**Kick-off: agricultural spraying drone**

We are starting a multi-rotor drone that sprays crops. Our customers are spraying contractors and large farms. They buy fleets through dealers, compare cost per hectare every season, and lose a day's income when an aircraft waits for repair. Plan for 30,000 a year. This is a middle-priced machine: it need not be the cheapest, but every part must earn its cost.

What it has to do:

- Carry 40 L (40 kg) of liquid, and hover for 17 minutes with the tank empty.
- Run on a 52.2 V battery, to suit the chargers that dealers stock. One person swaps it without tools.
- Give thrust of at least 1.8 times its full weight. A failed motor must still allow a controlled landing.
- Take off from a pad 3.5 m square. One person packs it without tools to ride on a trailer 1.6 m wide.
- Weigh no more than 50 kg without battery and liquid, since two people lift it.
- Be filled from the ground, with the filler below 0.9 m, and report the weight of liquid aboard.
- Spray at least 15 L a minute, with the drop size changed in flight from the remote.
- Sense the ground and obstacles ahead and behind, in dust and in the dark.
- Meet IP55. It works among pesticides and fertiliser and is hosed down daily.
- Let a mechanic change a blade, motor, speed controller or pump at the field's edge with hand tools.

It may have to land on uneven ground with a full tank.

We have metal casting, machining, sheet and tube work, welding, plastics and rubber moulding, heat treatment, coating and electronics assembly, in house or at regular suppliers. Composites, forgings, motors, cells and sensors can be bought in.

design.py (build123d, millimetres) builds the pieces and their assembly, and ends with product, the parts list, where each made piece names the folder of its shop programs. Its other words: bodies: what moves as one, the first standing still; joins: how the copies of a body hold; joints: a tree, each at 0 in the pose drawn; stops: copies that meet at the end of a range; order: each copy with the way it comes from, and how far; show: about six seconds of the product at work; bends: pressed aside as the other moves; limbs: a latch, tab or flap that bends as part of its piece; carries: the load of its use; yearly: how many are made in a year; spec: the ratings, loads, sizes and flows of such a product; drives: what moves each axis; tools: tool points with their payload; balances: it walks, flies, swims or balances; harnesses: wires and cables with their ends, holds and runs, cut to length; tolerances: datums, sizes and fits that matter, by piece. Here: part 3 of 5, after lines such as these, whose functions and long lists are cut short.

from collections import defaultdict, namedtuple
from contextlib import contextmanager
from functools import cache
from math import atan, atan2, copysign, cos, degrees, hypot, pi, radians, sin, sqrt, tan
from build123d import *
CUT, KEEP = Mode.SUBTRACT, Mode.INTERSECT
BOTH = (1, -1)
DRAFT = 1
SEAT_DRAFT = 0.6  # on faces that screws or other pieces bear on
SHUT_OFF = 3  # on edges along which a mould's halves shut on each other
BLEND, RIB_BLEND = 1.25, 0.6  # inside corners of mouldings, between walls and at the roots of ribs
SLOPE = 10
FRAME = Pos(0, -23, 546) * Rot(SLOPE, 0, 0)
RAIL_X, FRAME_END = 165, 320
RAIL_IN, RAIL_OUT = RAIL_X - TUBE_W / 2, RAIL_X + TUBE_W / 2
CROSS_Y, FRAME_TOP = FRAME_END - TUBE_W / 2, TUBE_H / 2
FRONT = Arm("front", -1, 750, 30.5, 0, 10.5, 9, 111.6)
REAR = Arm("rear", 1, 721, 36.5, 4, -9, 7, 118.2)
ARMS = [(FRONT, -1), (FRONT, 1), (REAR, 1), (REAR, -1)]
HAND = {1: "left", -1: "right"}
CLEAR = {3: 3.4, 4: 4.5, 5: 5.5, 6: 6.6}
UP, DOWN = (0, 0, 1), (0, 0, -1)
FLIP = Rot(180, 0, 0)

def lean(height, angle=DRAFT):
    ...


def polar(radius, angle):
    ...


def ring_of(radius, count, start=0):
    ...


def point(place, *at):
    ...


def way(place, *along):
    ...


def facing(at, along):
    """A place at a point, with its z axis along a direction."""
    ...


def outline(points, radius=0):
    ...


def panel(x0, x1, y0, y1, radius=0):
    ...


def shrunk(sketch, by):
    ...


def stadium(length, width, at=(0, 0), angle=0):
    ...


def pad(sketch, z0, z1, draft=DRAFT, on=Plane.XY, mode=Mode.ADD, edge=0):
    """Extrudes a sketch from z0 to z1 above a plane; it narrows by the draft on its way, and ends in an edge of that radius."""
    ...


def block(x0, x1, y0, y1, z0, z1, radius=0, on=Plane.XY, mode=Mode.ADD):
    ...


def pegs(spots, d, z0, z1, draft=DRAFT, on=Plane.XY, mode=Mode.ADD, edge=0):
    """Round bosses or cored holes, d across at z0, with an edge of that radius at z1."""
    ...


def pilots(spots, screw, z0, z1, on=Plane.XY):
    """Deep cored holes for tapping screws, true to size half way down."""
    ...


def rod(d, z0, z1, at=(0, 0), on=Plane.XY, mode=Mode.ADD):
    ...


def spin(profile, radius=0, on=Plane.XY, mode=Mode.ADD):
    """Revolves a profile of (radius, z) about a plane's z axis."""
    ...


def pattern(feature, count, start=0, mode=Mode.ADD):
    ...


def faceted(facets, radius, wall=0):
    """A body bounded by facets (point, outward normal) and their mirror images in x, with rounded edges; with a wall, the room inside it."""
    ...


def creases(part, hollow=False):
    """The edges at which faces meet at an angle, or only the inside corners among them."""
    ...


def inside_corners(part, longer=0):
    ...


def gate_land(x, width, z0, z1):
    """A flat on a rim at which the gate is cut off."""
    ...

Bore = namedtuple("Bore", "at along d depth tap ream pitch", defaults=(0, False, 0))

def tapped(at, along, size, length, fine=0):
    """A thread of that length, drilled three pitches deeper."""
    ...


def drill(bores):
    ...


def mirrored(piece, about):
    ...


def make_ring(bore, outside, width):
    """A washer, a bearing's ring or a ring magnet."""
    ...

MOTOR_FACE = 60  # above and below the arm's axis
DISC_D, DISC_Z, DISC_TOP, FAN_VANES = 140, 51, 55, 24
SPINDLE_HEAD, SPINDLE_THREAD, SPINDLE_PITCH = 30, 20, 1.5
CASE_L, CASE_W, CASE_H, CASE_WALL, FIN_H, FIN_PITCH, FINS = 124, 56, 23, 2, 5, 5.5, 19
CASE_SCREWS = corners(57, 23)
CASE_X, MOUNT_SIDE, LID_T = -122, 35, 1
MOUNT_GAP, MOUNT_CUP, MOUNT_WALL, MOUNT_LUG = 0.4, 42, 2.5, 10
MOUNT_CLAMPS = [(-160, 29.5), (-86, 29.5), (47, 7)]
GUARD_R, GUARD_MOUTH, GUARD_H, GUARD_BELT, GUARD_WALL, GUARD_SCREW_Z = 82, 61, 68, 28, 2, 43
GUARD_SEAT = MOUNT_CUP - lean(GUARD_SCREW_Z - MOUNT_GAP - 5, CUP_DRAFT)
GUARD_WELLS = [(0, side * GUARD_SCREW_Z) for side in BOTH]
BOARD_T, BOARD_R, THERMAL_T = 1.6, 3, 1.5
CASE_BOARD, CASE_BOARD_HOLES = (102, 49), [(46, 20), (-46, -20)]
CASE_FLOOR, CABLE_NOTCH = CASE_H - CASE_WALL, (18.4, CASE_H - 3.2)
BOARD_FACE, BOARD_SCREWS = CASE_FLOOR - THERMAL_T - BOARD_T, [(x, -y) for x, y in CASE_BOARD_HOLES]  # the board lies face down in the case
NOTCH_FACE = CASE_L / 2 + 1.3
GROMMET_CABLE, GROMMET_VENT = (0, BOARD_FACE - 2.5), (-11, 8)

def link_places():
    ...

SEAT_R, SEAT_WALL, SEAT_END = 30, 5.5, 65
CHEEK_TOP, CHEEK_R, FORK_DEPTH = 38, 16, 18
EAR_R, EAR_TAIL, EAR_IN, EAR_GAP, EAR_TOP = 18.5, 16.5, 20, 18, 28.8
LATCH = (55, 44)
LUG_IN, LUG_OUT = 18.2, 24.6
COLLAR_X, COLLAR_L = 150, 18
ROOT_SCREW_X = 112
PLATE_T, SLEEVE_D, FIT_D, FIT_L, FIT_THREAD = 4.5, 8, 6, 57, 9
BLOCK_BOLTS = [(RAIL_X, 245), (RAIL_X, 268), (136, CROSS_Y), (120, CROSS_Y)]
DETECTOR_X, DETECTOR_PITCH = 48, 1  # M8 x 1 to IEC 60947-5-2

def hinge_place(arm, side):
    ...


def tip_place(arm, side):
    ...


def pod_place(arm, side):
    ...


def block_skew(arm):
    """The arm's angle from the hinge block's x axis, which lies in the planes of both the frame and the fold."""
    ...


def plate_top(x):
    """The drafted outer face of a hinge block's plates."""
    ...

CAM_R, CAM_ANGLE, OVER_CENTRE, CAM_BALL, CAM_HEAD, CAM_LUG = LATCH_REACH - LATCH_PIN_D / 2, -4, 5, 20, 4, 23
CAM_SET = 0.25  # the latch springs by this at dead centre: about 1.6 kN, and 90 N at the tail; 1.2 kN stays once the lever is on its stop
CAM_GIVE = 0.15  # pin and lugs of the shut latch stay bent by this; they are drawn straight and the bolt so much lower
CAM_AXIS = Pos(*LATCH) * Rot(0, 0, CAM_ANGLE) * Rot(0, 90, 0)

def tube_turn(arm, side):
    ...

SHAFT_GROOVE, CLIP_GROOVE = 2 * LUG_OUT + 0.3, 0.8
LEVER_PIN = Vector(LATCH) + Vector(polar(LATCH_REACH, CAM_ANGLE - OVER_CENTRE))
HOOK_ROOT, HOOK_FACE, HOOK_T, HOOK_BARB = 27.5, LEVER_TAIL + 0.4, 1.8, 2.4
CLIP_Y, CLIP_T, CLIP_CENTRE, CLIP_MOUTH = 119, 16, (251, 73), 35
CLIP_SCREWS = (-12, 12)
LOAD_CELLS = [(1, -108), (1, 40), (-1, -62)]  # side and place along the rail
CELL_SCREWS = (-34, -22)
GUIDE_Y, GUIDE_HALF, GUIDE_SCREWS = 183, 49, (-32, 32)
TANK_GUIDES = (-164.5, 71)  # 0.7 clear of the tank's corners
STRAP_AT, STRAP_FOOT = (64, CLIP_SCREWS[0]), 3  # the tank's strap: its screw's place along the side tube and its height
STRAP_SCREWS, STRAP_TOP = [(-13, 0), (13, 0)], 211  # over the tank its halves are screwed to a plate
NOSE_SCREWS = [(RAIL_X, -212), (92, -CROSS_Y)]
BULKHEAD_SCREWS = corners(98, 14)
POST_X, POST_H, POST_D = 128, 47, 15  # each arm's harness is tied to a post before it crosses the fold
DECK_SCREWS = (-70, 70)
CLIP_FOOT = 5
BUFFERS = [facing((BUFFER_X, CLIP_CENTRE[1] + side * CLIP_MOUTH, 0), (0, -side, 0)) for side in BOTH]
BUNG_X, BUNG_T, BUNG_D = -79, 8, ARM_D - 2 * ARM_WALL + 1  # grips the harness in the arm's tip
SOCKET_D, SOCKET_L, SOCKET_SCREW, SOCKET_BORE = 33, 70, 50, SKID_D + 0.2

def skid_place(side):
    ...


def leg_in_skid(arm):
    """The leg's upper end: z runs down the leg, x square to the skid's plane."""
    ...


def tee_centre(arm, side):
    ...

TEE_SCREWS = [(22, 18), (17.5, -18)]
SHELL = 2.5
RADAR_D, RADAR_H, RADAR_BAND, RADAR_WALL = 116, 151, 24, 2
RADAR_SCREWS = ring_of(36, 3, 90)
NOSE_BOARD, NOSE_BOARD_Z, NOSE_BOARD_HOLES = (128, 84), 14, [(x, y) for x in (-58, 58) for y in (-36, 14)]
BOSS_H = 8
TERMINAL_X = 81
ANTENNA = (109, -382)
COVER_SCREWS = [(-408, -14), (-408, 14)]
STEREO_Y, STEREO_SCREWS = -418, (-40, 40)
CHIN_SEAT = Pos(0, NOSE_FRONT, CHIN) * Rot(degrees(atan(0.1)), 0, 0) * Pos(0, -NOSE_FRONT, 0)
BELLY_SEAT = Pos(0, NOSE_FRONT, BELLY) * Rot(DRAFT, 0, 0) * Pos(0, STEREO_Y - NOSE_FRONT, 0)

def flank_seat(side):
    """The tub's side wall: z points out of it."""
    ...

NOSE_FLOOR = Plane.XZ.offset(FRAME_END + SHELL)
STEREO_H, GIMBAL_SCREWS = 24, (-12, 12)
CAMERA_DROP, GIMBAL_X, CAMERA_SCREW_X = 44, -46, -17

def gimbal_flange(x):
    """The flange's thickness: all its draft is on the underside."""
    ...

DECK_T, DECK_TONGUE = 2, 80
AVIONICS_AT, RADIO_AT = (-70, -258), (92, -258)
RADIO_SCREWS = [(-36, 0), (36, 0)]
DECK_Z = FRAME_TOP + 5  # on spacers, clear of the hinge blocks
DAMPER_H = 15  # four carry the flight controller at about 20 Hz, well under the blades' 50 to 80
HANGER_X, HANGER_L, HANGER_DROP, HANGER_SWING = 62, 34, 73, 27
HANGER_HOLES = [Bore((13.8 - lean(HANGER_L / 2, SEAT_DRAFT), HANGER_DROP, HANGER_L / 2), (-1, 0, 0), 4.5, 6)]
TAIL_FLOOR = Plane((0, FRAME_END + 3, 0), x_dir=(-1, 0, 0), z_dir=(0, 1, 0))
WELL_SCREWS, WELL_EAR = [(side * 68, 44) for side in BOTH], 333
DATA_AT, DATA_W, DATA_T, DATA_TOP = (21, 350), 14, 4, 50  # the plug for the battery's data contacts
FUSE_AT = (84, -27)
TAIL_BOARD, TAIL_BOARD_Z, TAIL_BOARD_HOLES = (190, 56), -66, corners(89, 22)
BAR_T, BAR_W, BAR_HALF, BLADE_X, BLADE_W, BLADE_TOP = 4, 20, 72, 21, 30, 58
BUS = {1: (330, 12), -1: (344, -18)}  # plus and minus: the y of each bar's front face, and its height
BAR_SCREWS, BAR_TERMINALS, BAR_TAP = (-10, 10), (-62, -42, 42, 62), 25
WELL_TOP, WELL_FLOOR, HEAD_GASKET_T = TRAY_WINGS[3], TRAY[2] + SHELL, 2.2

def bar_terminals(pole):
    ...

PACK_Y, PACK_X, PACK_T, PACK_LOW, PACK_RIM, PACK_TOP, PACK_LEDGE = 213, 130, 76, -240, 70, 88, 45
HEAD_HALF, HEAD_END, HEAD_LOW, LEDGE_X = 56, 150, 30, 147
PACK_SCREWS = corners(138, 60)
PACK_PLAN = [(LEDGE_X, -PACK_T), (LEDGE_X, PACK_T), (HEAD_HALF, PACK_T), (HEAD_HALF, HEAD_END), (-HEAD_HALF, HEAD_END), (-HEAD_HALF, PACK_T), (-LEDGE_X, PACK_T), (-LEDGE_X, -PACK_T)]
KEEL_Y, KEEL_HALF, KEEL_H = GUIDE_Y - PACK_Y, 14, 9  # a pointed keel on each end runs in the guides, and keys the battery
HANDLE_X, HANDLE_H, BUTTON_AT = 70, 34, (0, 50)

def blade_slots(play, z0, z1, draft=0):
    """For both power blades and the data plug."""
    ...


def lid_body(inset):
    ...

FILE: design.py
def make_battery_lid():
    roof = PACK_TOP - SHELL
    with BuildPart() as ribs:  # beside the handle's screws, and the wells of the lid's own
        block(-160, 160, -90, 90, roof, PACK_TOP)
        for x in (side * (HANDLE_X + offset) for side in BOTH for offset in (-8, 8)):
            pad(panel(x - 0.9, x + 0.9, -PACK_T, PACK_T), roof, PACK_RIM + 2, SEAT_DRAFT)
        pegs(PACK_SCREWS, 13, roof, PACK_RIM)
        fillet(inside_corners(ribs.part), RIB_BLEND)
        add(lid_body(0.8), mode=KEEP)
    with BuildPart() as lid:
        add(lid_body(0))
        pad(shrunk(outline(PACK_PLAN, 8), SHELL + 0.1), PACK_RIM, PACK_RIM - 4)  # a tongue all round is bedded in sealant
        pad(shrunk(outline(PACK_PLAN, 8), SHELL + 1.3), PACK_RIM - 4, roof, 2, mode=CUT, edge=BLEND)
        add(ribs.part)
        pegs(PACK_SCREWS, 9.8, PACK_TOP, PACK_RIM + SHELL, mode=CUT, edge=RIB_BLEND)
        pegs(PACK_SCREWS, 4.7, PACK_RIM + SHELL, PACK_RIM, mode=CUT)
        pegs([(side * HANDLE_X, 0) for side in BOTH], 4.7, PACK_TOP, roof, mode=CUT)
        pegs([BUTTON_AT], 16.2, PACK_TOP, roof, mode=CUT)
    return lid.part


def handle_body(inset):
    with BuildPart() as body:
        x = HANDLE_X + 14 - inset
        pad(panel(-x, x, inset - 13, 13 - inset, 5 - inset), 0, HANDLE_H, 2)
        pad(outline([(-x - 16, -20), (x + 16, -20), (x - 20, HANDLE_H - inset), (20 - x, HANDLE_H - inset)], 9), -20, 20, 0, Plane.XZ, KEEP)
        fillet(creases(body.part).filter_by_position(Axis.Z, 0.1, HANDLE_H + 1), BLEND + 3 - inset)
    return body.part


HANDLE_GRIP = outline([(-HANDLE_X + 2, -20), (HANDLE_X - 2, -20), (HANDLE_X - 18, HANDLE_H - 12), (18 - HANDLE_X, HANDLE_H - 12)], 8)


def make_battery_handle():
    spots = [(side * HANDLE_X, 0) for side in BOTH]
    with BuildPart() as bosses:
        pegs(spots, 9, HANDLE_H, 0, SEAT_DRAFT)
        add(handle_body(1.5), mode=KEEP)
    with BuildPart() as handle:
        add(handle_body(0))
        add(handle_body(3), mode=CUT)
        pad(HANDLE_GRIP, -20, 20, 0, Plane.XZ, CUT)
        add(bosses.part)
        pilots(spots, 4.2, 0, 20)
    return handle.part


CELLS, CELL_PITCH, CELL_H, TAB_X = 14, 17, 265, 112


def make_cell_stack():
    half = CELLS * CELL_PITCH / 2
    with BuildPart() as stack:
        block(-half, half, -64, 64, 0, CELL_H)
        for k in range(CELLS):
            block(k * CELL_PITCH - half + 0.5, (k + 1) * CELL_PITCH - half - 0.5, -68, 68, 0, CELL_H - 4)
        for pole in BOTH:
            block(pole * TAB_X, pole * (TAB_X + 3), -38, -12, CELL_H, CELL_H + 14)
    return stack.part

def make_battery_manager():
    with BuildPart() as unit:
        block(-70, 70, -63, 5, 0, 20, 3)
        for k in range(-6, 7):
            block(10 * k - 1, 10 * k + 1, -60, 2, 20, 34)
    return unit.part


def make_battery_socket():
    with BuildPart() as socket:
        block(-48, 48, 108, 144, HEAD_LOW + SHELL, BLADE_TOP + 6, 3)
        blade_slots(0.1, HEAD_LOW, BLADE_TOP)
        blade_slots(2.4, HEAD_LOW + SHELL, HEAD_LOW + 12, 15)
        blade_slots(1, HEAD_LOW + 16, BLADE_TOP + 2)
    return socket.part


def make_power_button():
    with BuildPart() as button:
        spin([(0, -16), (8, -16), (8, 0), (9.5, 0), (9, 1.5), (6, 1.5), (6, 2.2), (0, 2.2)])
    return button.part


CATCH_Y, CATCH_T, CATCH_W, CATCH_FOOT, CATCH_BARB = PACK_Y + PACK_T + 0.6, 3, 36, 5, 6.6
CATCH_SCREWS = (DECK_SCREWS[1], NOSE_SCREWS[1][0])  # both cross tubes have the same holes
CATCH_X = sum(CATCH_SCREWS) / 2
CATCH_HOLES = [Bore((x - CATCH_X, CROSS_Y, FRAME_TOP + CATCH_FOOT), DOWN, 4.5, CATCH_FOOT + 1) for x in CATCH_SCREWS]


def make_battery_catch(stock=0):
    """A leaf on the rear cross tube; its barb springs over the battery's lid."""
    y, foot, barb = CATCH_Y, FRAME_TOP + CATCH_FOOT, PACK_TOP + 0.8
    leaf = outline([(y, FRAME_TOP), (FRAME_END - 1, FRAME_TOP), (FRAME_END - 1, foot), (y + CATCH_T + 3, foot), (y + CATCH_T, foot + 4), (y + CATCH_T, barb + 2), (y + 1.5, barb + 3.6), (y - 1, barb + 4.4),
                    (y + 8, barb + 18), (y + 5.5, barb + 19.5), (y - CATCH_BARB, barb + 1.6), (y - CATCH_BARB, barb), (y, barb)])
    with BuildPart() as catch:
        for side in BOTH:
            pad(leaf, 0, side * CATCH_W / 2, SEAT_DRAFT, Plane.YZ)
        if not stock:
            drill(CATCH_HOLES)
    return catch.part


@cache
def make_battery_guide():
    """z stands off the side tube's inner face, y points up. Two cheeks carry the battery's ledge; its keel runs in the flared slot between them."""
    deep, slot = RAIL_IN - PACK_X, lambda z: (KEEL_HALF + 0.2 - lean(PACK_RIM - z, SEAT_DRAFT), z)
    cheek = [slot(-PACK_LEDGE), (GUIDE_HALF, -PACK_LEDGE), (GUIDE_HALF, PACK_LEDGE), (25, PACK_LEDGE), slot(20)]
    with BuildPart() as guide:
        block(-60, 60, -60, 60, 0, 3)
        for side in BOTH:
            rim = outline([(side * x, y) for x, y in cheek], 5)
            pad(rim, 0, deep, SEAT_DRAFT, edge=1.5)
            pad(shrunk(rim, 3), deep, 3, mode=CUT)
        fillet(inside_corners(guide.part), BLEND)
        pad(panel(-GUIDE_HALF, GUIDE_HALF, -PACK_LEDGE, PACK_LEDGE, 5), 0, deep, SEAT_DRAFT, mode=KEEP, edge=1.5)
        pegs([(x, 0) for x in GUIDE_SCREWS], 4.7, 3, 0, mode=CUT)
    return guide.part


# ---------------------------------------------------------------- tank, as it stands on the ground

TANK_WALL, TANK_EDGE, TANK_MID, TANK_LOW, TANK_TOP, TANK_HALF = 3, 14, -55, 250, 738, 215
CELL_TOP = FRAME_TOP + 13  # the tank's shoulder lies on the load cells
SHOULDER = (tuple(point(FRAME, 0, 0, CELL_TOP)), tuple(way(FRAME, *DOWN)))
TANK_UPPER = [((TANK_HALF, TANK_MID, 0), (1, -0.03, 0)), ((TANK_HALF, TANK_MID, 0), (1, 0.03, 0)), ((0, TANK_MID, TANK_TOP), (0, -0.04, 1)), ((0, TANK_MID, TANK_TOP), (0, 0.03, 1)),
              ((0, -248, 692), (0, -0.33, 1)), ((0, -248, 630), (0, -1, 0.06)), ((0, -248, 630), (0, -1, -0.04)), ((85, -248, 630), (0.68, -1, -0.03)), ((85, -248, 630), (0.68, -1, 0.36)),
              ((TANK_HALF, TANK_MID, 698), (1, -0.06, 0.75)), ((TANK_HALF, TANK_MID, 698), (1, 0.05, 0.75)), ((0, 78, 0), (0, 1, 0)), ((TANK_HALF, 42, 0), (1, 1, 0)), ((0, 78, 712), (0, 1, 1)),
              ((TANK_HALF, TANK_MID, 606), (1, 0.16, -0.9)), SHOULDER]
TANK_LOWER = [((143, -178, 0), (1, 0.02, 0)), ((0, -236, 0), (0, -1, 0)), ((143, -178, 0), (1, -1, 0)), ((0, 74, 0), (0, 1, 0)), ((139, 44, 0), (1, 1, 0)),
              ((0, -236, 385), (0, -1, -0.75)), ((0, -40, TANK_LOW), (0, -0.47, -1)), ((100, 0, TANK_LOW), (1, 0.02, -0.7)), ((0, -40, TANK_LOW), (0, 0.02, -1)), ((0, 0, 650), UP)]
TANK_CROWN = [((0, 0, 0), (0, -0.03, 1)), ((0, 0, 0), (0, 0.03, 1)), ((88, 0, 0), (1, -0.04, 0.8)), ((88, 0, 0), (1, 0.04, 0.8)), ((0, -62, 0), (0, -0.6, 1)), ((0, 92, 0), (0, 1, 0.9)),
              ((0, 0, -45), DOWN), ((104, 0, 0), (1, 0, 0)), ((0, -92, 0), (0, -1, 0)), ((0, 104, 0), (0, 1, 0)), ((88, 72, 0), (1, 1, 0.3))]
# Two sunk panels stiffen each flank; they run out aft so that the mould opens
TANK_PANELS, PANEL_DEPTH, PANEL_SLOPE = [[(-160, 425), (95, 470), (95, 318), (-125, 324), (-160, 352)], [(-25, 441), (95, 462), (95, 326), (-25, 329)]], 2.2, 25
CROWN_AT = (84, TANK_MID, 749)
NECK_LEAN, NECK_D, TANK_BLEND = 8, 104, 6
NECK_STARTS, NECK_LEAD, RIDGE_Z, RIDGE = 4, 24, (-15, -3), (1.5, 0.5)  # a quick thread; half widths at its foot and crest
LUG_Z = RIDGE_Z[0] + NECK_LEAD / NECK_STARTS / 2
NECK = Pos(130, TANK_MID, 779) * Rot(0, NECK_LEAN, 0)  # the middle of the filler's rim; the tank is drawn round it
CAP_D, CAP_H = 120, 26
GASKET_T, GASKET_SQUEEZE, GASKET_BORE = 2, 0.5, 95
SUMP = Pos(0, -40, TANK_LOW) * Rot(degrees(atan(0.02)), 0, 0) * Pos(0, 52, 0)
FILTER_D = 22  # the outlet filter stands in the tank's only outlet
TANK_HOLES = [Bore(point(NECK.inverse() * SUMP, 0, 0, 0), way(NECK.inverse() * SUMP, *UP), FILTER_D + 0.5, 6)]


def neck_ridges():
    r, (low, high) = NECK_D / 2, RIDGE_Z
    with BuildPart() as ridge:
        section = outline([(r - 0.5, low - RIDGE[0]), (r + 2, low - RIDGE[1]), (r + 2, low + RIDGE[1]), (r - 0.5, low + RIDGE[0])])
        sweep(Plane.XZ * section, Edge.make_helix(NECK_LEAD, high - low, r, (0, 0, low)), is_frenet=True)
    with BuildPart() as ridges:
        pattern(ridge.part, NECK_STARTS, 45)
    return ridges.part


@cache
def tank_body(inset, neck=0):
    with BuildPart() as body:
        add(NECK.inverse() * faceted(TANK_UPPER, TANK_EDGE, inset))
        add(NECK.inverse() * faceted(TANK_LOWER, TANK_EDGE, inset))
        add(NECK.inverse() * Pos(CROWN_AT) * faceted(TANK_CROWN, 10, inset))
        rod(NECK_D - 2 * inset, -70, neck)
        fillet(creases(body.part).filter_by_position(Axis.Z, -600, -5), TANK_BLEND + inset)
        (x, y, _), (u, v, _) = TANK_LOWER[0]
        for side in BOTH:
            flank = Plane(NECK.inverse() * Plane((side * x, y, 0), x_dir=(-side * v, u, 0), z_dir=(u, side * v, 0)).location * Pos(-y, 0))
            for k, points in enumerate(TANK_PANELS):
                rim = Face(outline(points, 12).wire().offset_2d(2 + lean(inset, PANEL_SLOPE / 2)))
                top = 0.5 - inset - k * PANEL_DEPTH
                pad(rim, side * top, side * (top - 0.5 - PANEL_DEPTH), 90 - PANEL_SLOPE, flank, CUT)
        if not inset:
            add(neck_ridges())
    return body.part


def make_tank():
    with BuildPart() as tank:
        add(tank_body(0))
        add(tank_body(TANK_WALL), mode=CUT)
        drill(TANK_HOLES)
    return tank.part


STRAINER_T = 1.5  # its flange lies between two gaskets
CAP_TOP, CAP_BORE = 2 * GASKET_T + STRAINER_T, NECK_D + 5.2
CAP_RIM = CAP_TOP + 3 - CAP_H


def lug_window(low):
    """The way of the mould's pin that forms the top of a lug."""
    with BuildPart() as window:
        pad(panel(NECK_D / 2 - 0.65, CAP_D / 2, -5, 5), CAP_TOP + 3, low, SHUT_OFF)
        pad(panel(0, CAP_BORE / 2 + 0.4, -10, 10), CAP_TOP + 3, low, mode=KEEP)
    return window.part


def make_tank_cap():
    r, bore = NECK_D / 2, CAP_BORE / 2
    with BuildPart() as grip:
        pad(panel(bore + 0.6, CAP_D / 2 + 2, -2, 2, 1), CAP_RIM, CAP_TOP + 7, 2)
    with BuildPart() as lug:  # runs between two ridges on the neck
        room = NECK_LEAD / NECK_STARTS / 2 - 0.15
        flank = [(r - 0.5, room - RIDGE[0]), (r + 4.5, room + RIDGE[0] - 2 * RIDGE[1])]
        pad(outline(flank + [(x, -z) for x, z in flank[::-1]]), -5, 5, 0, Plane(Pos(0, 0, LUG_Z) * Rot(90 + degrees(atan(NECK_LEAD / pi / (NECK_D + 2))), 0, 0)))
        block(r + 0.4, bore + 1, -3.9, 3.9, CAP_RIM, 0, mode=KEEP)
    with BuildPart() as cap:
        spin([(1.6, CAP_TOP), (46.2, CAP_TOP), (46.4, CAP_TOP - 1.6), (47.9, CAP_TOP - 1.6), (47.9, CAP_TOP), (bore - 0.2, CAP_TOP), (bore, CAP_RIM), (CAP_D / 2, CAP_RIM), (CAP_D / 2, CAP_RIM + 3),
              (bore + 3, CAP_RIM + 3.5), (bore + 2.5, CAP_TOP + 2), (bore + 1.5, CAP_TOP + 3), (1.6, CAP_TOP + 3)])  # with a spigot for the gasket
        pegs(ring_of(6, 4), 3.5, CAP_TOP, CAP_TOP + 3, 0, mode=CUT)  # air comes in past the breather valve as the pumps draw
        pattern(grip.part, 8, 22.5)
        pattern(lug_window(LUG_Z), NECK_STARTS, 45, CUT)
        pattern(lug.part, NECK_STARTS, 45)
    return cap.part


def make_breather_valve():
    with BuildPart() as valve:
        spin([(0, -1.8), (2.5, -1.8), (10, -0.6), (10, 0), (1.6, 0), (1.6, 3), (2.2, 3), (1.2, 5.5), (0, 5.5)])
    return valve.part


STRAINER_H = 70


def make_strainer():
    r = NECK_D / 2 - TANK_WALL - 1
    with BuildPart() as slit:
        block(14, 36, -0.9, 0.9, -STRAINER_H, 2 - STRAINER_H)
    with BuildPart() as basket:
        spin([(0, -STRAINER_H), (r - 6, -STRAINER_H), (r, 0), (r + 3.5, 0), (r + 3.5, STRAINER_T), (r - STRAINER_T, STRAINER_T), (r - 7.4, STRAINER_T - STRAINER_H), (0, STRAINER_T - STRAINER_H)])
        pattern(slit.part, 20, mode=CUT)
    return basket.part


@cache
def make_tank_guide():
    """Two ribs that lie against a corner of the tank"""
    with BuildPart() as guide:
        pad(panel(-10, 16, -16, 16, 3), 0, 3, 3)
        for side in BOTH:
            pad(panel(-9, 15, side * 10, side * 13.5), 3, 27)
        pad(outline([(-13, 0), (17, 30), (-13, 30)]), -20, 20, 0, Plane.XZ, CUT)
        pegs([(0, 0)], 4.7, 3, 0, mode=CUT)
    return guide.part


@cache
def make_tank_strap():
    """One half, from a side tube to the plate over the tank; it is slack, drawn clear of the tank, so that it takes none of the tank's weight."""
    x, foot = RAIL_OUT, RAIL_OUT + STRAP_FOOT
    with BuildPart() as strap:
        pad(outline([(x, -9), (x, 31), (218, 69), (218, 160), (180, 209), (4, 209), (4, 211), (181, 211), (220, 160.7), (220, 67), (foot, 30), (foot, -9)]), -10, 10, 0, Plane.XZ)
        rod(CLEAR[4], x - 1, foot + 1, on=Plane.YZ, mode=CUT)
        rod(CLEAR[3], STRAP_TOP - 3, STRAP_TOP + 1, STRAP_SCREWS[1], mode=CUT)
    return strap.part


@cache
def make_strap_plate():
    with BuildPart() as plate:
        block(-22, 22, -10, 10, STRAP_TOP - 6, STRAP_TOP - 2, 2)
        pegs(STRAP_SCREWS, 3, STRAP_TOP - 6, STRAP_TOP - 2, 0, mode=CUT)
    return plate.part


@cache
def make_load_cell():
    with BuildPart() as cell:
        block(-9, 9, -40, -16, 0, 7)
        block(-9, 9, -16, 10, 1.5, 9)
        block(-12, 12, -15, 29, 9, CELL_TOP - FRAME_TOP, 4)
        pegs([(0, y) for y in CELL_SCREWS], 4.5, 0, 7, 0, mode=CUT)
    return cell.part


# ---------------------------------------------------------------- sump and pumps

SUMP_X, SUMP_Y, SUMP_H, PUMP_DROP = 26, 36, 62, 41
METER_AT, METER_SCREWS = (0, 84, 0), [(-30, 0), (30, 0)]
INLET_D = 22
PUMP_BOLTS, SUMP_FIN, FIN_T = [(0, -43), (0, 43)], 49, 4.2  # each pump is bolted to two fins, over a gasket
DRAIN_D, DRAIN_PITCH, DRAIN_Z = 24, 1.5, -SUMP_H - 8  # the filter's plug is the drain, at the lowest point
SEAL_T, SEAL_ROOM = 1.5, 1.2  # flat gaskets, free and squeezed
SUMP_TIE = (-59, 84)  # two slots for a cable tie


def pump_place(side):
    """On the sump's drafted side wall: z along the pump's shaft, y aft."""
    u, v = polar(1, DRAFT)
    return Plane((side * (SUMP_X - lean(PUMP_DROP)), 0, -PUMP_DROP), x_dir=(-v, 0, -side * u), z_dir=(side * u, 0, -v)).location


GAUGE_SEAT = facing((0, SUMP_Y - lean(25), -25), (0, cos(radians(DRAFT)), -sin(radians(DRAFT))))
SUMP_HOLES = [Bore(seat.position, way(seat, *DOWN), d, 5) for seat, d in ((pump_place(1), INLET_D), (pump_place(-1), INLET_D), (GAUGE_SEAT, 16))]
SUMP_HOLES += [Bore(point(pump_place(side), x, y, 0), way(pump_place(side), *DOWN), CLEAR[4], 4) for x, y in PUMP_BOLTS for side in BOTH] + [tapped((0, 0, DRAIN_Z), UP, DRAIN_D, 14, DRAIN_PITCH)]


@cache
def make_sump(stock=0):
    with BuildPart() as sump:
        pad(outline([(-88, -SUMP_FIN - 1), (88, -SUMP_FIN - 1), (88, 48), (70, 60), (70, 104), (-70, 104), (-70, 60), (-88, 48)], 8), 0, -3, 3)
        pad(panel(-SUMP_X, SUMP_X, -SUMP_Y, SUMP_Y, 9), 0, -SUMP_H)
        for side in BOTH:
            pad(panel(side * (SUMP_X - FIN_T), side * SUMP_X, -SUMP_FIN, SUMP_FIN), 0, -PUMP_DROP - 8)
        pegs([(0, 0)], DRAIN_D + 8, -SUMP_H, DRAIN_Z)
        pegs([(0, 0)], DRAIN_D - 2, DRAIN_Z, -SUMP_H, mode=CUT)
        pad(panel(3 - SUMP_X, SUMP_X - 3, 3 - SUMP_Y, SUMP_Y - 3, 6), 0, 3 - SUMP_H, mode=CUT)
        pegs([(x, METER_AT[1]) for x, _ in METER_SCREWS], CLEAR[4], 0, -3, 0, mode=CUT)
        for side in BOTH:
            pad(stadium(8, 3, (SUMP_TIE[0] + side * 4.5, SUMP_TIE[1]), 90), 0, -3, mode=CUT)
        if not stock:
            drill(SUMP_HOLES)
    return sump.part


def make_outlet_filter():
    r, top = FILTER_D / 2, SEAL_ROOM + 2 - DRAIN_Z
    with BuildPart() as window:
        block(0, r + 1, -5, 5, 15, top - 8)
    with BuildPart() as plug:
        spin([(0, -3), (17, -3), (17, 0), (DRAIN_D / 2, 0), (DRAIN_D / 2, 12), (r, 12), (r, top - 2), (r + 0.22, top - 1), (r - 0.5, top), (r - 1.5, top), (r - 1.5, 0), (0, 0)])
        pad(outline(ring_of(24 / sqrt(3), 6)), -3, -11, 0)
        pattern(window.part, 4, mode=CUT)
    return plug.part


VOLUTE_R, CHAMBER_R, CHAMBER_Z, OUTLET_Z, VOLUTE_TOP, OUTLET_X, OUTLET_END = 26.5, 23, 9, 14, 27, 17, 56
STEM_D, STEM_L, UNION_L = 10, 17, 38  # the outlet ends in a stem for a 10 mm push-in union, ISO 14743
PUMP_SCREWS = ring_of(33, 4, 45)
CUP_TOP, CUP_FLANGE, MOTOR_FLANGE = 54, 3, 4
THRUST_Z = (CHAMBER_Z - 0.5, CUP_TOP - 8)  # a wear washer at each end of the impeller


def outlet_bore(mode):
    pegs([(OUTLET_X, OUTLET_Z)], 6.8, -OUTLET_END, -8, SEAT_DRAFT, Plane.XZ, mode)


@cache
def make_pump_volute():
    r = INLET_D / 2
    with BuildPart() as spoke:
        pad(panel(3, r - 1, -1, 1), -3, 5)
    with BuildPart() as volute:
        spin([(0, -3), (r - 0.4, -3), (r - 0.05, SEAL_ROOM), (r + 3, SEAL_ROOM), (r + 3.2, CHAMBER_Z - 3), (VOLUTE_R - 0.3, CHAMBER_Z - 3), (VOLUTE_R, VOLUTE_TOP - 6), (38, VOLUTE_TOP - 6), (38.2, VOLUTE_TOP), (0, VOLUTE_TOP)])
        fillet(inside_corners(volute.part).sort_by(Axis.Z)[1:], 1)
        pegs([(OUTLET_X, OUTLET_Z)], 11.4, 0, STEM_L - OUTLET_END, SEAT_DRAFT, Plane.XZ)
        rod(STEM_D, STEM_L - OUTLET_END, -OUTLET_END, (OUTLET_X, OUTLET_Z), Plane.XZ)
        pad(stadium(2 * PUMP_BOLTS[1][1] + 11, 11, angle=90), VOLUTE_TOP, VOLUTE_TOP - 5, 2)
        block(-1.4, 1.4, PUMP_BOLTS[0][1] - 5.6, PUMP_BOLTS[0][1] - 4, VOLUTE_TOP - 2, VOLUTE_TOP)  # land for the gate
        pegs(PUMP_BOLTS, 9.5, VOLUTE_TOP - 5, 0)
        pegs(PUMP_BOLTS, CLEAR[4] + 0.5, VOLUTE_TOP, 0, SEAT_DRAFT, mode=CUT)
        spin([(0, -3), (9, -3), (9.3, CHAMBER_Z), (CHAMBER_R - 0.3, CHAMBER_Z), (CHAMBER_R, VOLUTE_TOP - 1.6), (26.4, VOLUTE_TOP - 1.6), (26.5, VOLUTE_TOP), (0, VOLUTE_TOP)], mode=CUT)
        fillet(inside_corners(volute.part, 100).sort_by(Axis.Z)[0], BLEND)
        pattern(spoke.part, 3)  # they carry the spindle's front end and the impeller's thrust
        pegs([(0, 0)], 7.6, -3, THRUST_Z[0])
        pegs([(0, 0)], 4.06, THRUST_Z[0], 2, SEAT_DRAFT, mode=CUT)
        pilots(PUMP_SCREWS, 2.9, VOLUTE_TOP, VOLUTE_TOP - 6)
        outlet_bore(CUT)
    return volute.part


@cache
def make_hose_union():
    with BuildPart() as union:
        spin([(STEM_D / 2, 0), (8.5, 0), (8.5, STEM_L + 2), (7.2, STEM_L + 4), (7.2, UNION_L), (3, UNION_L), (3, STEM_L), (STEM_D / 2, STEM_L)])
    return union.part


@cache
def make_pump_cup():
    z = VOLUTE_TOP
    with BuildPart() as cup:
        spin([(0, CUP_TOP - 1.5), (2.05, CUP_TOP - 1.5), (2.05, CUP_TOP - 7), (4.4, CUP_TOP - 7), (4.6, CUP_TOP - 2), (11.6, CUP_TOP - 2), (12, z), (20.5, z), (20.6, z - 2.5), (CHAMBER_R - 0.2, z - 2.5), (CHAMBER_R - 0.1, z),
              (38.2, z), (38, z + CUP_FLANGE), (13.7, z + CUP_FLANGE), (13.3, CUP_TOP), (0, CUP_TOP)])
        pegs(PUMP_SCREWS, 3.2, z, z + CUP_FLANGE, 0, mode=CUT)
        gate_land(38.3, 2.8, z, z + 1.6)
    return cup.part


IMPELLER_D, IMPELLER_VANES, MAGNET_Z, MAGNET_FLAT = 40, 6, 30, 4.2
IMPELLER_HOLES = [Bore((0, 0, CUP_TOP - 8.2), DOWN, 4.2, 38)]


@cache
def make_impeller(stock=0):
    with BuildPart() as vane:
        pad(outline([(9, 1), (14, -1), (18, -6), (16.6, -7.2), (13, -2.8), (8.6, -1)]), 21, CHAMBER_Z + 0.8)  # swept back
    with BuildPart() as impeller:
        spin([(2, CHAMBER_Z + 0.8), (3.8, CHAMBER_Z + 0.8), (4.2, 21), (IMPELLER_D / 2, 21), (IMPELLER_D / 2 - 0.1, 23.5), (6.1, 23.5), (6, MAGNET_Z), (5, MAGNET_Z), (4.85, CUP_TOP - 8.2), (1.6, CUP_TOP - 8.2)])
        pad(panel(MAGNET_FLAT - 0.2, 7, -5, 5), CUP_TOP - 8, MAGNET_Z, SEAT_DRAFT, mode=CUT)
        pattern(vane.part, IMPELLER_VANES)
        if not stock:
            drill(IMPELLER_HOLES)
    return impeller.part


@cache
def make_impeller_magnet():
    with BuildPart() as magnet:
        add(make_ring(10.1, 22, 15))
        block(MAGNET_FLAT + 0.05, 7, -4, 4, 0, 15)
    return magnet.part


PUMP_END = 98


@cache
def make_pump_motor():
    z = VOLUTE_TOP + CUP_FLANGE
    with BuildPart() as motor:
        spin([(22, z), (38, z), (38, z + MOTOR_FLANGE), (26, z + MOTOR_FLANGE), (26, PUMP_END - 4), (22, PUMP_END), (0, PUMP_END), (0, 90), (3.05, 90), (3.05, 60), (22, 60)])
        pegs(PUMP_SCREWS, 3.2, z, z + MOTOR_FLANGE, 0, mode=CUT)
    return motor.part


@cache
def make_pump_magnet_rotor():
    with BuildPart() as rotor:
        spin([(14.3, 31), (20, 31), (20, 59), (5, 59), (5, 59.9), (3, 59.9), (3, 89.9), (0, 89.9), (0, CUP_TOP + 1), (14.3, CUP_TOP + 1)])
    return rotor.part


def make_flow_meter():
    with BuildPart() as meter:
        block(-46, 46, -17, 17, 0, 70, 6)
        pegs(METER_SCREWS, 4, 0, 10, 0, mode=CUT)
        pegs([(side * 32, 55) for side in BOTH], 16, -17, -27, 0, Plane.XZ)
        rod(16, -56, 56, (4, 55), Plane.YZ)
    return meter.part


def make_level_gauge():
    with BuildPart() as gauge:
        spin([(0, -14), (6.5, -5.2), (6, -5.2), (6, 2), (9, 2), (9, 12), (0, 12)])
    return gauge.part


def make_gauge_grommet():
    with BuildPart() as grommet:
        spin([(5.6, -5), (7.8, -5), (8.8, -3), (8, -3), (8, 0), (10.5, 0), (10.5, 2), (5.6, 2)])
    return grommet.part


# ---------------------------------------------------------------- spray lance, in the pod's axes

ADAPTER_D, ADAPTER_BORE, ADAPTER_L, ADAPTER_GROOVE = 28, 14.5, 84, (68, 73)
LANCE_TOP, ATOMIZER_X, ATOMIZER_Z, ATOMIZER_D, ATOMIZER_L = -172, -64, -316, 42, 52
LANCE_HALF, LANCE_WALL = 21, 2.2
LANCE_PLAN = [(19, LANCE_TOP), (19, -212), (-6, -300), (-34, -332), (-90, -332), (-90, -298), (-64, -256), (-19, -200), (-19, LANCE_TOP)]
LANCE_SCREWS = [(7.5, -214), (-30, -310), (-73, -293)]
VALVE = Pos(-12, 0, -250)
HOSE_EXIT = Plane((-14, 0, -308), z_dir=(1, 0, 4))
ADAPTER = [(SPINDLE_THREAD / 2 - 1, -12), (SPINDLE_THREAD / 2, -11), (SPINDLE_THREAD / 2, -3.2), (9, -3.2), (9, 0), (ADAPTER_D / 2, 0), (ADAPTER_D / 2, ADAPTER_GROOVE[0]), (12, ADAPTER_GROOVE[0]),
           (12, ADAPTER_GROOVE[1]), (ADAPTER_D / 2, ADAPTER_GROOVE[1]), (ADAPTER_D / 2, ADAPTER_L)]
ADAPTER_HOLES = [Bore((ADAPTER_D / 2, 0, 42), (-1, 0, 0), 4, 3)]  # for a pin spanner


@cache
def make_lance_adapter():
    with BuildPart() as adapter:
        spin([(ADAPTER_BORE / 2, -12), *ADAPTER, (ADAPTER_BORE / 2, ADAPTER_L)])
        drill(ADAPTER_HOLES)
    return adapter.part


def lance_body(inset):
    with BuildPart() as body:
        pad(shrunk(outline(LANCE_PLAN, 11), inset), 0.2, LANCE_HALF + 4 - inset, 2, Plane.XZ)
        fillet(body.edges().group_by(Axis.Y)[0], 9 - inset)
    return body.part


LANCE_GROOVE = [-MOTOR_FACE - DISC_TOP - z for z in ADAPTER_GROOVE]


def lance_seats(mode):
    rod(ADAPTER_D, LANCE_GROOVE[0], LANCE_TOP + 30, mode=mode)
    rod(24, *LANCE_GROOVE, mode=mode)
    rod(ATOMIZER_D, ATOMIZER_Z - ATOMIZER_L, ATOMIZER_Z, (ATOMIZER_X, 0), mode=mode)
    rod(10, -60, 12, on=HOSE_EXIT, mode=mode)


def lance_half(threaded):
    groove = LANCE_GROOVE
    with BuildPart() as inside:
        pegs(LANCE_SCREWS, 6.4 if threaded else 11, 26, 0.2, on=Plane.XZ)
        pad(panel(-25, 25, groove[1] + 0.3, groove[0] - 0.3), 26, 0.2, SEAT_DRAFT, Plane.XZ)  # grips the adapter's groove
        pad(panel(-95, ATOMIZER_X + 25, ATOMIZER_Z - 5, ATOMIZER_Z - 2.5), 26, 0.2, SEAT_DRAFT, Plane.XZ)  # grips the atomizer's motor
        pad(panel(-16, 25, -1.5, 1.5), 26, 13, on=Plane(VALVE * Plane.XZ.location))  # grips the valve
        add(lance_body(LANCE_WALL / 2), mode=KEEP)
    with BuildPart() as half:
        add(lance_body(0))
        add(lance_body(LANCE_WALL), mode=CUT)
        add(inside.part)
        fillet(inside_corners(half.part) & half.edges(Select.LAST), RIB_BLEND)
        lance_seats(CUT)
        if threaded:
            pilots(LANCE_SCREWS, 2.9, 0.2, 22.5, Plane.XZ)
        else:
            pegs(LANCE_SCREWS, 7.2, 26, 2.7, on=Plane.XZ, mode=CUT)
            pegs(LANCE_SCREWS, 3.2, 0.2, 2.7, 0, Plane.XZ, CUT)
    return half.part


@cache
def make_lance_cover():
    return lance_half(False)


@cache
def make_lance_body():
    return mirrored(lance_half(True), Plane.XZ)


@cache
def make_solenoid_valve():
    with BuildPart() as valve:
        block(-13, 13, -13, 13, -14, 14, 4)
        rod(10, -20, 20)
        rod(6, -20, 20, mode=CUT)
    return valve.part


FEED_PORT = facing((29, 0, -31), (5, 0, 4))
FEED_X = 13  # the liquid's passage from the port to the disc


@cache
def make_atomizer_motor():
    with BuildPart() as motor:
        spin([(0, 0), (ATOMIZER_D / 2, 0), (ATOMIZER_D / 2, 8 - ATOMIZER_L), (27, 2 - ATOMIZER_L), (27, -ATOMIZER_L), (3.05, -ATOMIZER_L), (3.05, -10), (0, -10)])
        rod(11, -16, 0, on=Plane(FEED_PORT))
        rod(5.5, -21, 0, on=Plane(FEED_PORT), mode=CUT)
        rod(6, -ATOMIZER_L, 12 - ATOMIZER_L, (FEED_X, 0), mode=CUT)
    return motor.part


@cache
def make_atomizer_shaft():
    with BuildPart() as shaft:
        rod(6, -ATOMIZER_L - 7, -10.1)
        block(2.2, 4, -4, 4, -ATOMIZER_L - 7, -ATOMIZER_L - 1, mode=CUT)
        rod(3, -ATOMIZER_L - 7, 1 - ATOMIZER_L, mode=CUT)
    return shaft.part


SPRAY_DISC_D, SPRAY_TEETH = 68, 30


@cache
def make_atomizer_disc():
    with BuildPart() as tooth:
        pad(panel(29.5, 33, -0.9, 0.9), 2.5, 8, 2)
    with BuildPart() as vane:
        pad(panel(17, 27, -0.8, 0.8), 2.5, 5.5, 2)
    with BuildPart() as disc:
        pegs([(0, 0)], SPRAY_DISC_D, 0, 2.5, 2)
        pegs([(0, 0)], 10.5, 2.5, 5.5, 2)
        with BuildPart(mode=CUT):
            rod(6.1, 2.5, 5.5)
            block(2.25, 4, -4, 4, 2.5, 5.5, mode=CUT)
        rod(3.2, 0, 2.5, mode=CUT)
        pattern(tooth.part, SPRAY_TEETH)
        pattern(vane.part, 12)
    return disc.part


# ---------------------------------------------------------------- where each copy goes, in the order of assembly

AIRFRAME = "airframe"
FORE, AFT = Rot(90, 0, 0), Plane((0, 0, 0), x_dir=(-1, 0, 0), z_dir=(0, 1, 0)).location
places, bodies, steps = defaultdict(list), defaultdict(list, {AIRFRAME: []}), [[]]
joins, joints, limbs, bends, stops, drives, tie_mounts = [], [], [], [], [], [], defaultdict(list)
SCREW_KINDS = {"ISO4762": "Cap screw", "ISO7380": "Button screw", "TAPPING": "Tapping screw"}

LEVELS = {"upper": Pos(), "lower": FLIP}
ROTOR_ANGLES = [(31, 14), (-22, 43), (-15, -12), (27, 49)]  # upper and lower rotor of each arm, from +x
BLADE_FOLD, LEVER_OPEN, HATCH_OPEN, TONGUE_BEND, CATCH_BEND, HOOK_BEND, SCREW_OUT = 115, 95, 145.5, 4, 8, 10.5, 8 * 360
STOWED, STOWED_AT_LANCE = 8, 40  # the folded blades' angle from the arm


def number(name, place, body):
    places[name].append(place)
    bodies[body].append(f"{name}-{len(places[name])}")
    return bodies[body][-1]


def place_of(copy):
    name, _, count = copy.rpartition("-")
    return places[name][int(count) - 1]


def put(name, place, body=AIRFRAME, out=UP, travel=60, **held):
    """Fits one copy, which comes in from `out` in its own axes; held: how it is joined, and to what."""
    copy = number(name, place, body)
    steps[-1].append({"put": [copy], "from": way(place, *out), "travel": travel})
    joins.extend([copy, other, how] for how, other in held.items())
    return copy


def put_unit(fixed, moving, place, on, moves, travel=60, **held):
    """Fits both parts of a bought unit that turns."""
    first, second = put(fixed, place, on, travel=travel, **held), number(moving, place, moves)
    steps[-1][-1]["put"].append(second)
    return first, second


def pour(name, place, body, into):
    resin = number(name, place, body)
    steps[-1].append({"put": [resin], "in_place": "poured"})
    joins.append([resin, into, "glue"])


def screw_name(size):
    standard, thread = size.split()
    return f"{SCREW_KINDS[standard]} {thread}" + {"ISO4762": ", thread lock", "ISO7380": ", nylon patch"}.get(standard, "")


def screw(size, face, spots=((0, 0),), body=AIRFRAME, sunk=0):
    """Drives screws at these spots of a face."""
    copies = [number(screw_name(size), face * Pos(*spot), body) for spot in spots]
    steps[-1].append({"put": copies, "from": way(face, *UP), "travel": float(size.rpartition("x")[2]) + sunk + 4})
    return copies


@contextmanager
def aside(name, out, travel):
    """What is fitted within is built on the bench, and goes on as one."""
    steps.append([])
    yield
    group = {"group": name, "steps": steps.pop()}
    steps[-1] += [group, {"put": ["@" + name], "from": out, "travel": travel}]


def joint(name, on, moves, place, kind="hinge", **more):
    joints.append({"name": name, "type": kind, "on": on, "moves": moves, "at": place.position, "axis": way(place, *UP), **more})


def frame_end(arm, x):
    """A place on the frame's front or rear face: z points out of it."""
    return FRAME * Pos(x, arm.end * FRAME_END, 0) * (FORE if arm is FRONT else AFT)


def fit_frame():
    put("Left side tube", FRAME * Pos(RAIL_X, 0, 0))
    for turn in (0, 180):
        put("Cross tube", FRAME * Rot(0, 0, turn) * Pos(0, -CROSS_Y, 0))
    put("Right side tube", FRAME * Pos(-RAIL_X, 0, 0))
    for arm, side in ARMS:
        side_tube, cross_tube = f"{HAND[side].title()} side tube-1", f"Cross tube-{1 + (arm is REAR)}"
        for x, y in BLOCK_BOLTS:
            put("Bolt sleeve", FRAME * Pos(side * x, arm.end * y, -FRAME_TOP), press=side_tube if x == RAIL_X else cross_tube)
        put("Tube bush", frame_end(arm, side * RAIL_X) * Rot(0, 0, 90 + side * arm.end * 90), travel=12, press=side_tube)
        put("Harness post", frame_end(arm, side * POST_X))
        screw("TAPPING 4.2x9.5", frame_end(arm, side * POST_X) * Pos(0, 0, 3), sunk=POST_H)
        place = hinge_place(arm, side) * Rot(0, 0, -block_skew(arm))
        put(f"{arm.name.title()} {HAND[side]} hinge block", place, out=way(place.inverse(), side, 0, 0), travel=90)
    for side in BOTH:
        with aside(f"{HAND[side]} skid", way(FRAME, *DOWN), 60):
            put("Skid", skid_place(side))
            for arm in (FRONT, REAR):
                leg = skid_place(side) * leg_in_skid(arm)
                put(f"{arm.name.title()} {HAND[side]} leg bracket", leg, out=DOWN, travel=SOCKET_L + 10)
                screw("ISO4762 M4x35", leg * facing((side * (SOCKET_D / 2 + 2), 0, SOCKET_SCREW), (side, 0, 0)))
        for end in BOTH:
            for x, y in BLOCK_BOLTS:
                put("Corner bolt", FRAME * Pos(side * x, end * y, plate_top(x)), travel=FIT_L + FIT_THREAD + 4)
    for arm in (FRONT, REAR):
        fit_crossbar(arm)
    for k, (arm, side) in enumerate(ARMS, 1):
        clip = FRAME * Plane((0, arm.end * CLIP_Y, 0), x_dir=(side, 0, 0), z_dir=(0, -side * arm.end, 0)).location
        put("Arm clip", clip, out=(1, 0, 0))
        screw("ISO7380 M4x10", clip * Plane.YZ.offset(RAIL_OUT + CLIP_FOOT).location, [(y, 0) for y in CLIP_SCREWS])
        for seat in BUFFERS:
            put("Clip buffer", clip * seat, travel=14)
    for side in BOTH:
        inner = FRAME * Plane((side * RAIL_IN, 0, 0), x_dir=(0, 1, 0), z_dir=(-side, 0, 0)).location
        put("Battery guide", inner * Pos(GUIDE_Y, 0) * Rot(0, 0, 90 + side * 90))
        screw("ISO7380 M4x8", inner * Pos(GUIDE_Y, 0, 3), [(x, 0) for x in GUIDE_SCREWS], sunk=50)
        for y, turn in zip(TANK_GUIDES, (180, 0)):
            put("Tank guide", inner * Pos(y, 0) * Rot(0, 0, turn + side * SLOPE))
            screw("ISO7380 M4x8", inner * Pos(y, 0, 3), sunk=24)
    for n, (side, y) in enumerate(LOAD_CELLS, 1):
        put("Load cell", FRAME * Pos(side * RAIL_X, y, FRAME_TOP))
        screw("TAPPING 4.2x13", FRAME * Pos(side * RAIL_X, y, FRAME_TOP + 7), [(0, v) for v in CELL_SCREWS])
        for lane, at in [(10, -178), (10, -70)] if y > 0 else [(-1, -180)]:
            tie_mounts[f"cell {n}"].append(put("Tie mount", FRAME * Pos(side * (RAIL_X + lane), at, FRAME_TOP), glue=f"{HAND[side].title()} side tube-1"))


def fit_radar(seat, wall):
    base = put("Radar base", seat)
    put("Radar sensor", seat * Pos(0, 0, SHELL))
    screw("ISO7380 M4x12", seat * Rot(0, 180, 0) * Pos(0, 0, wall), RADAR_SCREWS)
    put("Radome", seat, travel=RADAR_H, glue=base)


def fit_crossbar(arm):
    centre, down = tee_centre(arm, 1), way(skid_place(1) * leg_in_skid(arm), *UP)
    bar = Plane((0, centre.Y, centre.Z), x_dir=(1, 0, 0), z_dir=down.cross(Vector(1, 0, 0))).location
    if arm is FRONT:
        put("Front crossbar", bar)
    else:
        with aside("rear radar", way(bar, *DOWN), 150):
            put("Rear crossbar", bar)
            hanger = bar * Pos(HANGER_X, 0, 0) * Rot(0, 90, 0) * Rot(0, 0, HANGER_SWING) * Pos(0, -HANGER_DROP, 0)
            put("Radar hanger", hanger, travel=160)
            screw("TAPPING 4.2x9.5", hanger * facing(HANGER_HOLES[0].at, (1, 0, 0)))
            fit_radar(hanger * Rot(0, 180, 0), 3)
    for side in BOTH:
        tee = bar * Rot(0, 90 + side * 90, 0) * Pos(-centre.X, 0, 0)
        for name, out in (("Tee body", DOWN), ("Tee cover", UP)):
            put(name, tee, out=out, travel=30, clamp=f"Skid-{BOTH.index(side) + 1}")
        screw("TAPPING 2.9x16", tee * Pos(0, 0, 4), TEE_SCREWS)

def fit_power():
    floor = FRAME * TAIL_FLOOR.location
    with aside("power tray", way(FRAME, 0, 1, 0), 60):
        tray = put("Power tray", FRAME)
        put("Tail board", floor * Pos(0, TAIL_BOARD_Z, BOSS_H))
        screw("TAPPING 2.9x9.5", floor * Pos(0, TAIL_BOARD_Z, BOSS_H + BOARD_T), TAIL_BOARD_HOLES)
        pour("Tail potting", floor, AIRFRAME, tray)
        put("Supply fuse", floor * Pos(-FUSE_AT[0], FUSE_AT[1]), glue=tray)
    screw("TAPPING 4.2x9.5", floor, BULKHEAD_SCREWS)
    for name, (pole, (y, z)) in zip(("Plus bus bar", "Minus bus bar"), BUS.items()):
        with aside(name.lower(), way(FRAME, 0, 1, 0), 60):
            bar = put(name, FRAME * Pos(0, y + BAR_T, z) * FORE)
            for x in bar_terminals(pole):
                put("Clinch nut", place_of(bar) * Pos(x, 0, BAR_T), travel=6, press=bar)
        screw("TAPPING 4.2x13", FRAME * Pos(0, y + BAR_T, z) * AFT, [(x, 0) for x in BAR_SCREWS])
    with aside("contact well", way(FRAME, *UP), 50):
        well = put("Contact well", FRAME)
        put("Data plug", FRAME * Pos(*DATA_AT, WELL_FLOOR), glue=well)
        put("Head gasket", FRAME * Pos(0, 0, WELL_FLOOR), glue=well)
    screw("TAPPING 4.2x13", FRAME * AFT * Pos(0, 0, WELL_EAR + 3), WELL_SCREWS)


def fit_terminals():
    """The lugs are screwed down once all leads lie on them, and each joint gets a cap filled with sealant."""
    for pole, (y, z) in BUS.items():
        for head in screw("ISO7380 M5x8", FRAME * Pos(0, y + BAR_T + 1, z) * AFT, [(-x, 0) for x in bar_terminals(pole)]):
            put("Terminal cap", place_of(head), travel=10, glue=head)
        for side in BOTH:
            stud = FRAME * NOSE_FLOOR.location * Pos(side * TERMINAL_X, pole * 12, BOSS_H + 12.4)
            put("Terminal cap", stud, travel=15, glue=put("Terminal nut", stud, travel=15))


def fit_nose_tub():
    wall = FRAME * NOSE_FLOOR.location
    with aside("nose tub", way(FRAME, 0, -1, 0), 80):
        tub = put("Nose tub", FRAME)
        put("Nose board", wall * Pos(0, NOSE_BOARD_Z, BOSS_H))
        screw("TAPPING 2.9x9.5", wall * Pos(0, NOSE_BOARD_Z, BOSS_H + BOARD_T), NOSE_BOARD_HOLES)
        pour("Nose potting", wall, AIRFRAME, tub)
        for side in BOTH:
            put("Cable cover", FRAME * flank_seat(side))
            screw("TAPPING 2.9x16", FRAME * flank_seat(side) * FLIP * Pos(0, 0, SHELL), COVER_SCREWS)
            seat = FRAME * CHIN_SEAT * Pos(side * ANTENNA[0], ANTENNA[1])
            put("Link antenna", seat, out=DOWN, travel=20)
            put("Antenna nut", seat * Pos(0, 0, SHELL), travel=15)
            tie_mounts[f"{HAND[side]} lamp"].append(put("Tie mount", FRAME * CHIN_SEAT * Pos(side * 102, -412, SHELL), travel=20, glue=tub))
        belly = FRAME * BELLY_SEAT
        put("Stereo bar", belly, out=DOWN)
        screw("ISO7380 M3x8", belly * Pos(0, 0, SHELL), [(x, 0) for x in STEREO_SCREWS])
        gimbal = belly * Pos(0, 0, -STEREO_H)
        put("Gimbal bracket", gimbal, out=DOWN)
        screw("ISO7380 M3x8", gimbal * FLIP, [(x, 0, gimbal_flange(x - 1.5)) for x in GIMBAL_SCREWS])
        axis = gimbal * Pos(GIMBAL_X + 3, 0, -CAMERA_DROP) * Plane.YZ.location
        motor = put_unit("Gimbal motor", "Gimbal rotor", axis, AIRFRAME, "camera", 30)
        screw("ISO7380 M3x8", axis * FLIP * Pos(0, 0, 3), [(side * 9, 0) for side in BOTH])
        put("FPV camera", gimbal * Pos(0, 0, -CAMERA_DROP), "camera", (1, 0, 0), 14)
        put("Set screw", gimbal * facing((CAMERA_SCREW_X, 4.5 + 12, -CAMERA_DROP), (0, 1, 0)), "camera", travel=20)
    joint("camera tilt", AIRFRAME, "camera", axis, range=[-20, 90])
    drives.append({"joint": "camera tilt", "by": motor, "rated": 0.03, "peak": 0.08, "speed": 100})
    screw("TAPPING 4.2x9.5", wall, BULKHEAD_SCREWS)
    for side in (-1, 1):
        put("Power terminal", wall * Pos(side * TERMINAL_X, 0, BOSS_H))
        screw("TAPPING 2.9x9.5", wall * Pos(side * TERMINAL_X, 0, BOSS_H + 3), [(0, -26), (0, 26)])
    for x in DECK_SCREWS:
        put("Deck spacer", FRAME * Pos(x, -CROSS_Y, FRAME_TOP))
    deck = FRAME * Pos(0, 0, DECK_Z + DECK_T)
    with aside("deck", way(FRAME, *UP), 60):
        put("Avionics deck", FRAME * Pos(0, 0, DECK_Z))
        for spot in CASE_SCREWS:
            damper = put("Avionics damper", deck * Pos(*AVIONICS_AT) * Pos(*spot), travel=10)
            put("Damper nut", place_of(damper) * FLIP * Pos(0, 0, DECK_T), travel=10)
    screw("TAPPING 4.2x13", deck, [(x, -CROSS_Y) for x in DECK_SCREWS])
    fit_case("avionics", flight_controller, deck * Pos(*AVIONICS_AT, DAMPER_H), AIRFRAME)
    put("Radio module", deck * Pos(*RADIO_AT))
    screw("TAPPING 2.9x6.5", deck * Pos(*RADIO_AT, 2), RADIO_SCREWS)


def flight_controller(name, case, body):
    rim, face = place_of(case), place_of(case) * Pos(0, 0, BOARD_FACE) * FLIP
    put("Flight controller board", face * Pos(0, 0, -BOARD_T), body, travel=25)
    screw("ISO7380 M3x6", face, CASE_BOARD_HOLES, body)
    grommet = put("Case grommet", rim, body, DOWN, 25, glue=case)
    put("Vent membrane", rim * Plane.YZ.offset(NOTCH_FACE).location * Pos(*GROMMET_VENT), body, travel=10, glue=grommet)


def speed_controller(name, case, body):
    rim, face = place_of(case), place_of(case) * Pos(0, 0, BOARD_FACE) * FLIP
    with aside(f"{name} board", way(face, *UP), 25):
        board = put("Speed controller board", face * Pos(0, 0, -BOARD_T), body)
        put("Controller header", rim, body, DOWN, 10, solder=board, glue=case)
        for at in link_places():
            put("Link capacitor", rim * at, body, travel=10, solder=board)
    screw("ISO7380 M3x6", face, CASE_BOARD_HOLES, body)
    pour("Controller potting", rim, body, case)


def fit_case(name, fit_board, seat, body):
    """A sealed unit, built and tested on the bench."""
    rim = seat * Pos(0, 0, LID_T)
    with aside(name, way(seat, *UP), 40):
        case = put("Finned case", rim, body)
        put("Light cover", rim, body, travel=15, glue=case)
        put("Thermal pad", rim * Pos(0, 0, CASE_FLOOR) * FLIP, body, travel=25, glue=case)
        fit_board(name, case, body)
        put("Case lid", seat, body, DOWN, 20, glue=case)  # on a bead of sealant
    screw("ISO4762 M3x30", rim * Pos(0, 0, CASE_H), CASE_SCREWS, body)


def fit_arm(k, arm, side):
    hinge, tip, pod, body, lever = hinge_place(arm, side), tip_place(arm, side), pod_place(arm, side), f"arm {k}", f"lever {k}"
    upright = hinge if side * arm.end > 0 else hinge * FLIP
    seat = f"{arm.name.title()} {HAND[side]} hinge block-1"
    with aside(body, way(hinge, *polar(1, -60), 0), 100):
        root = put("Arm root", hinge, body)
        for face in (hinge, hinge * FLIP):
            put("Hinge bush", face * Pos(0, 0, EAR_TOP), body, travel=12, press=root)
        tube = put(f"{arm.name.title()} arm tube", hinge * Rot(tube_turn(arm, side), 0, 0), body, (1, 0, 0), 110, glue=root)
        for face in (hinge, hinge * FLIP):
            screw("ISO7380 M5x8", face * Pos(ROOT_SCREW_X, 0, 31.07), body=body)
        collar = put("Latch collar", hinge * Plane.YZ.offset(COLLAR_X).location, body, travel=arm.length - COLLAR_X, glue=tube)
        put("Arm bung", tip * Plane.YZ.offset(BUNG_X).location, body, travel=45, press=tube)
        with aside(f"latch bolt {k}", way(hinge * CAM_AXIS, *UP), 14):
            bolt = put("Latch bolt", hinge * CAM_AXIS * Pos(0, 0, CAM_R + CAM_SET - CAM_GIVE - CAM_HEAD), body)
            put("Latch nut", hinge * CAM_AXIS * Pos(0, 0, CAM_LUG), body, DOWN, 14)
        bells = {}
        for (level, turn), angle in zip(LEVELS.items(), ROTOR_ANGLES[k - 1]):
            with aside(f"{level} mount {k}", way(tip * turn, *UP), 60):
                put(f"{level.title()} motor mount", tip * turn, body, clamp=tube)
                bells[level] = fit_motor(k, level, pod * turn * Pos(0, 0, MOTOR_FACE), angle)
        for face in (tip, tip * FLIP):
            screw("ISO7380 M5x8", face * Pos(CASE_X, 0, 31), body=body)
            screw("ISO4762 M4x20", face * Pos(0, 0, MOUNT_LUG), MOUNT_CLAMPS, body)
    put("Hinge pin", upright * Pos(0, 0, CHEEK_TOP + 0.1), travel=90)
    put("Hinge washer", upright * FLIP * Pos(0, 0, CHEEK_TOP + 0.2), travel=10)
    screw("ISO4762 M6x12", upright * FLIP * Pos(0, 0, CHEEK_TOP + 1.8))
    for name in ("Arm detector", "Detector nut"):
        put(name, upright * FLIP * Pos(DETECTOR_X, 0, SEAT_R + SEAT_WALL), travel=15)
    handle = put("Latch lever", hinge, lever, (0, 1, 0), 40)
    put("Latch pin", hinge * Pos(LEVER_PIN.X, LEVER_PIN.Y, -17.5), lever, travel=45, press=handle)
    latch = hinge * Pos(*LATCH) * hinge.inverse() * upright
    put("Latch shaft", latch * Pos(0, 0, LUG_OUT + 0.1), travel=65)
    put("E-clip", latch * Pos(0, 0, LUG_OUT - SHAFT_GROOVE - 0.62) * Rot(0, 0, 180), out=(-1, 0, 0), travel=14)

    thumbed = {f"lever hook {k}": HOOK_BEND}
    stowed = {**thumbed, f"latch {k}": LEVER_OPEN}
    if arm is REAR:  # the front arm on this side folds first
        ahead = next(j for j in joints if j["name"] == f"fold {5 - k}")
        stowed |= {**ahead["after"], ahead["name"]: FRONT.fold}
    for level, turn in LEVELS.items():
        stowed |= fit_blades(k, level, pod * turn, bells[level], side * arm.end)
        fit_case(f"{level} controller {k}", speed_controller, tip * turn * Pos(CASE_X, MOUNT_SIDE, 0) * Rot(-90, 0, 0), body)
    if arm is REAR:
        fit_lance(k, pod, body)
    for face in (pod, pod * FLIP):
        put("Motor guard", face, body, (0, 1, 0), 100)
        screw("TAPPING 4.2x9.5", face * Rot(-90, 0, 0) * Pos(0, 0, GUARD_SEAT + GUARD_WALL), GUARD_WELLS, body)
    joint(f"latch {k}", AIRFRAME, lever, hinge * Pos(*LATCH), range=[0, LEVER_OPEN], after=thumbed, holds_by=[collar, handle])
    limbs.append({"name": f"lever hook {k}", "of": collar, "box": [[HOOK_ROOT, HOOK_FACE - HOOK_BARB - 0.5, -1], [56, 16, COLLAR_L + 1]],
                  "at": point(place_of(collar), HOOK_ROOT, HOOK_FACE + HOOK_T / 2, COLLAR_L / 2), "axis": way(hinge, 1, 0, 0), "range": [0, HOOK_BEND]})
    joint(f"fold {k}", AIRFRAME, body, hinge * FLIP, range=[0, arm.fold], after=stowed, holds_by=[f"Latch pin-{k}", bolt])
    bends.extend([f"Clip buffer-{n}", tube] for n in (2 * k - 1, 2 * k))
    stops.append({"joint": f"latch {k}", "at": 0, "between": [handle, collar]})
    stops.append({"joint": f"fold {k}", "at": 0, "between": [root, seat]})
    stops.append({"joint": f"fold {k}", "at": arm.fold, "between": [tube, f"Arm clip-{k}"]})


def turns_left(k, level):
    """Seen from above; the front right upper rotor does, and each neighbour turns the other way."""
    return (k % 2 == 1) == (level == "upper")


def has_lance(k, level):
    return ARMS[k - 1][0] is REAR and level == "lower"
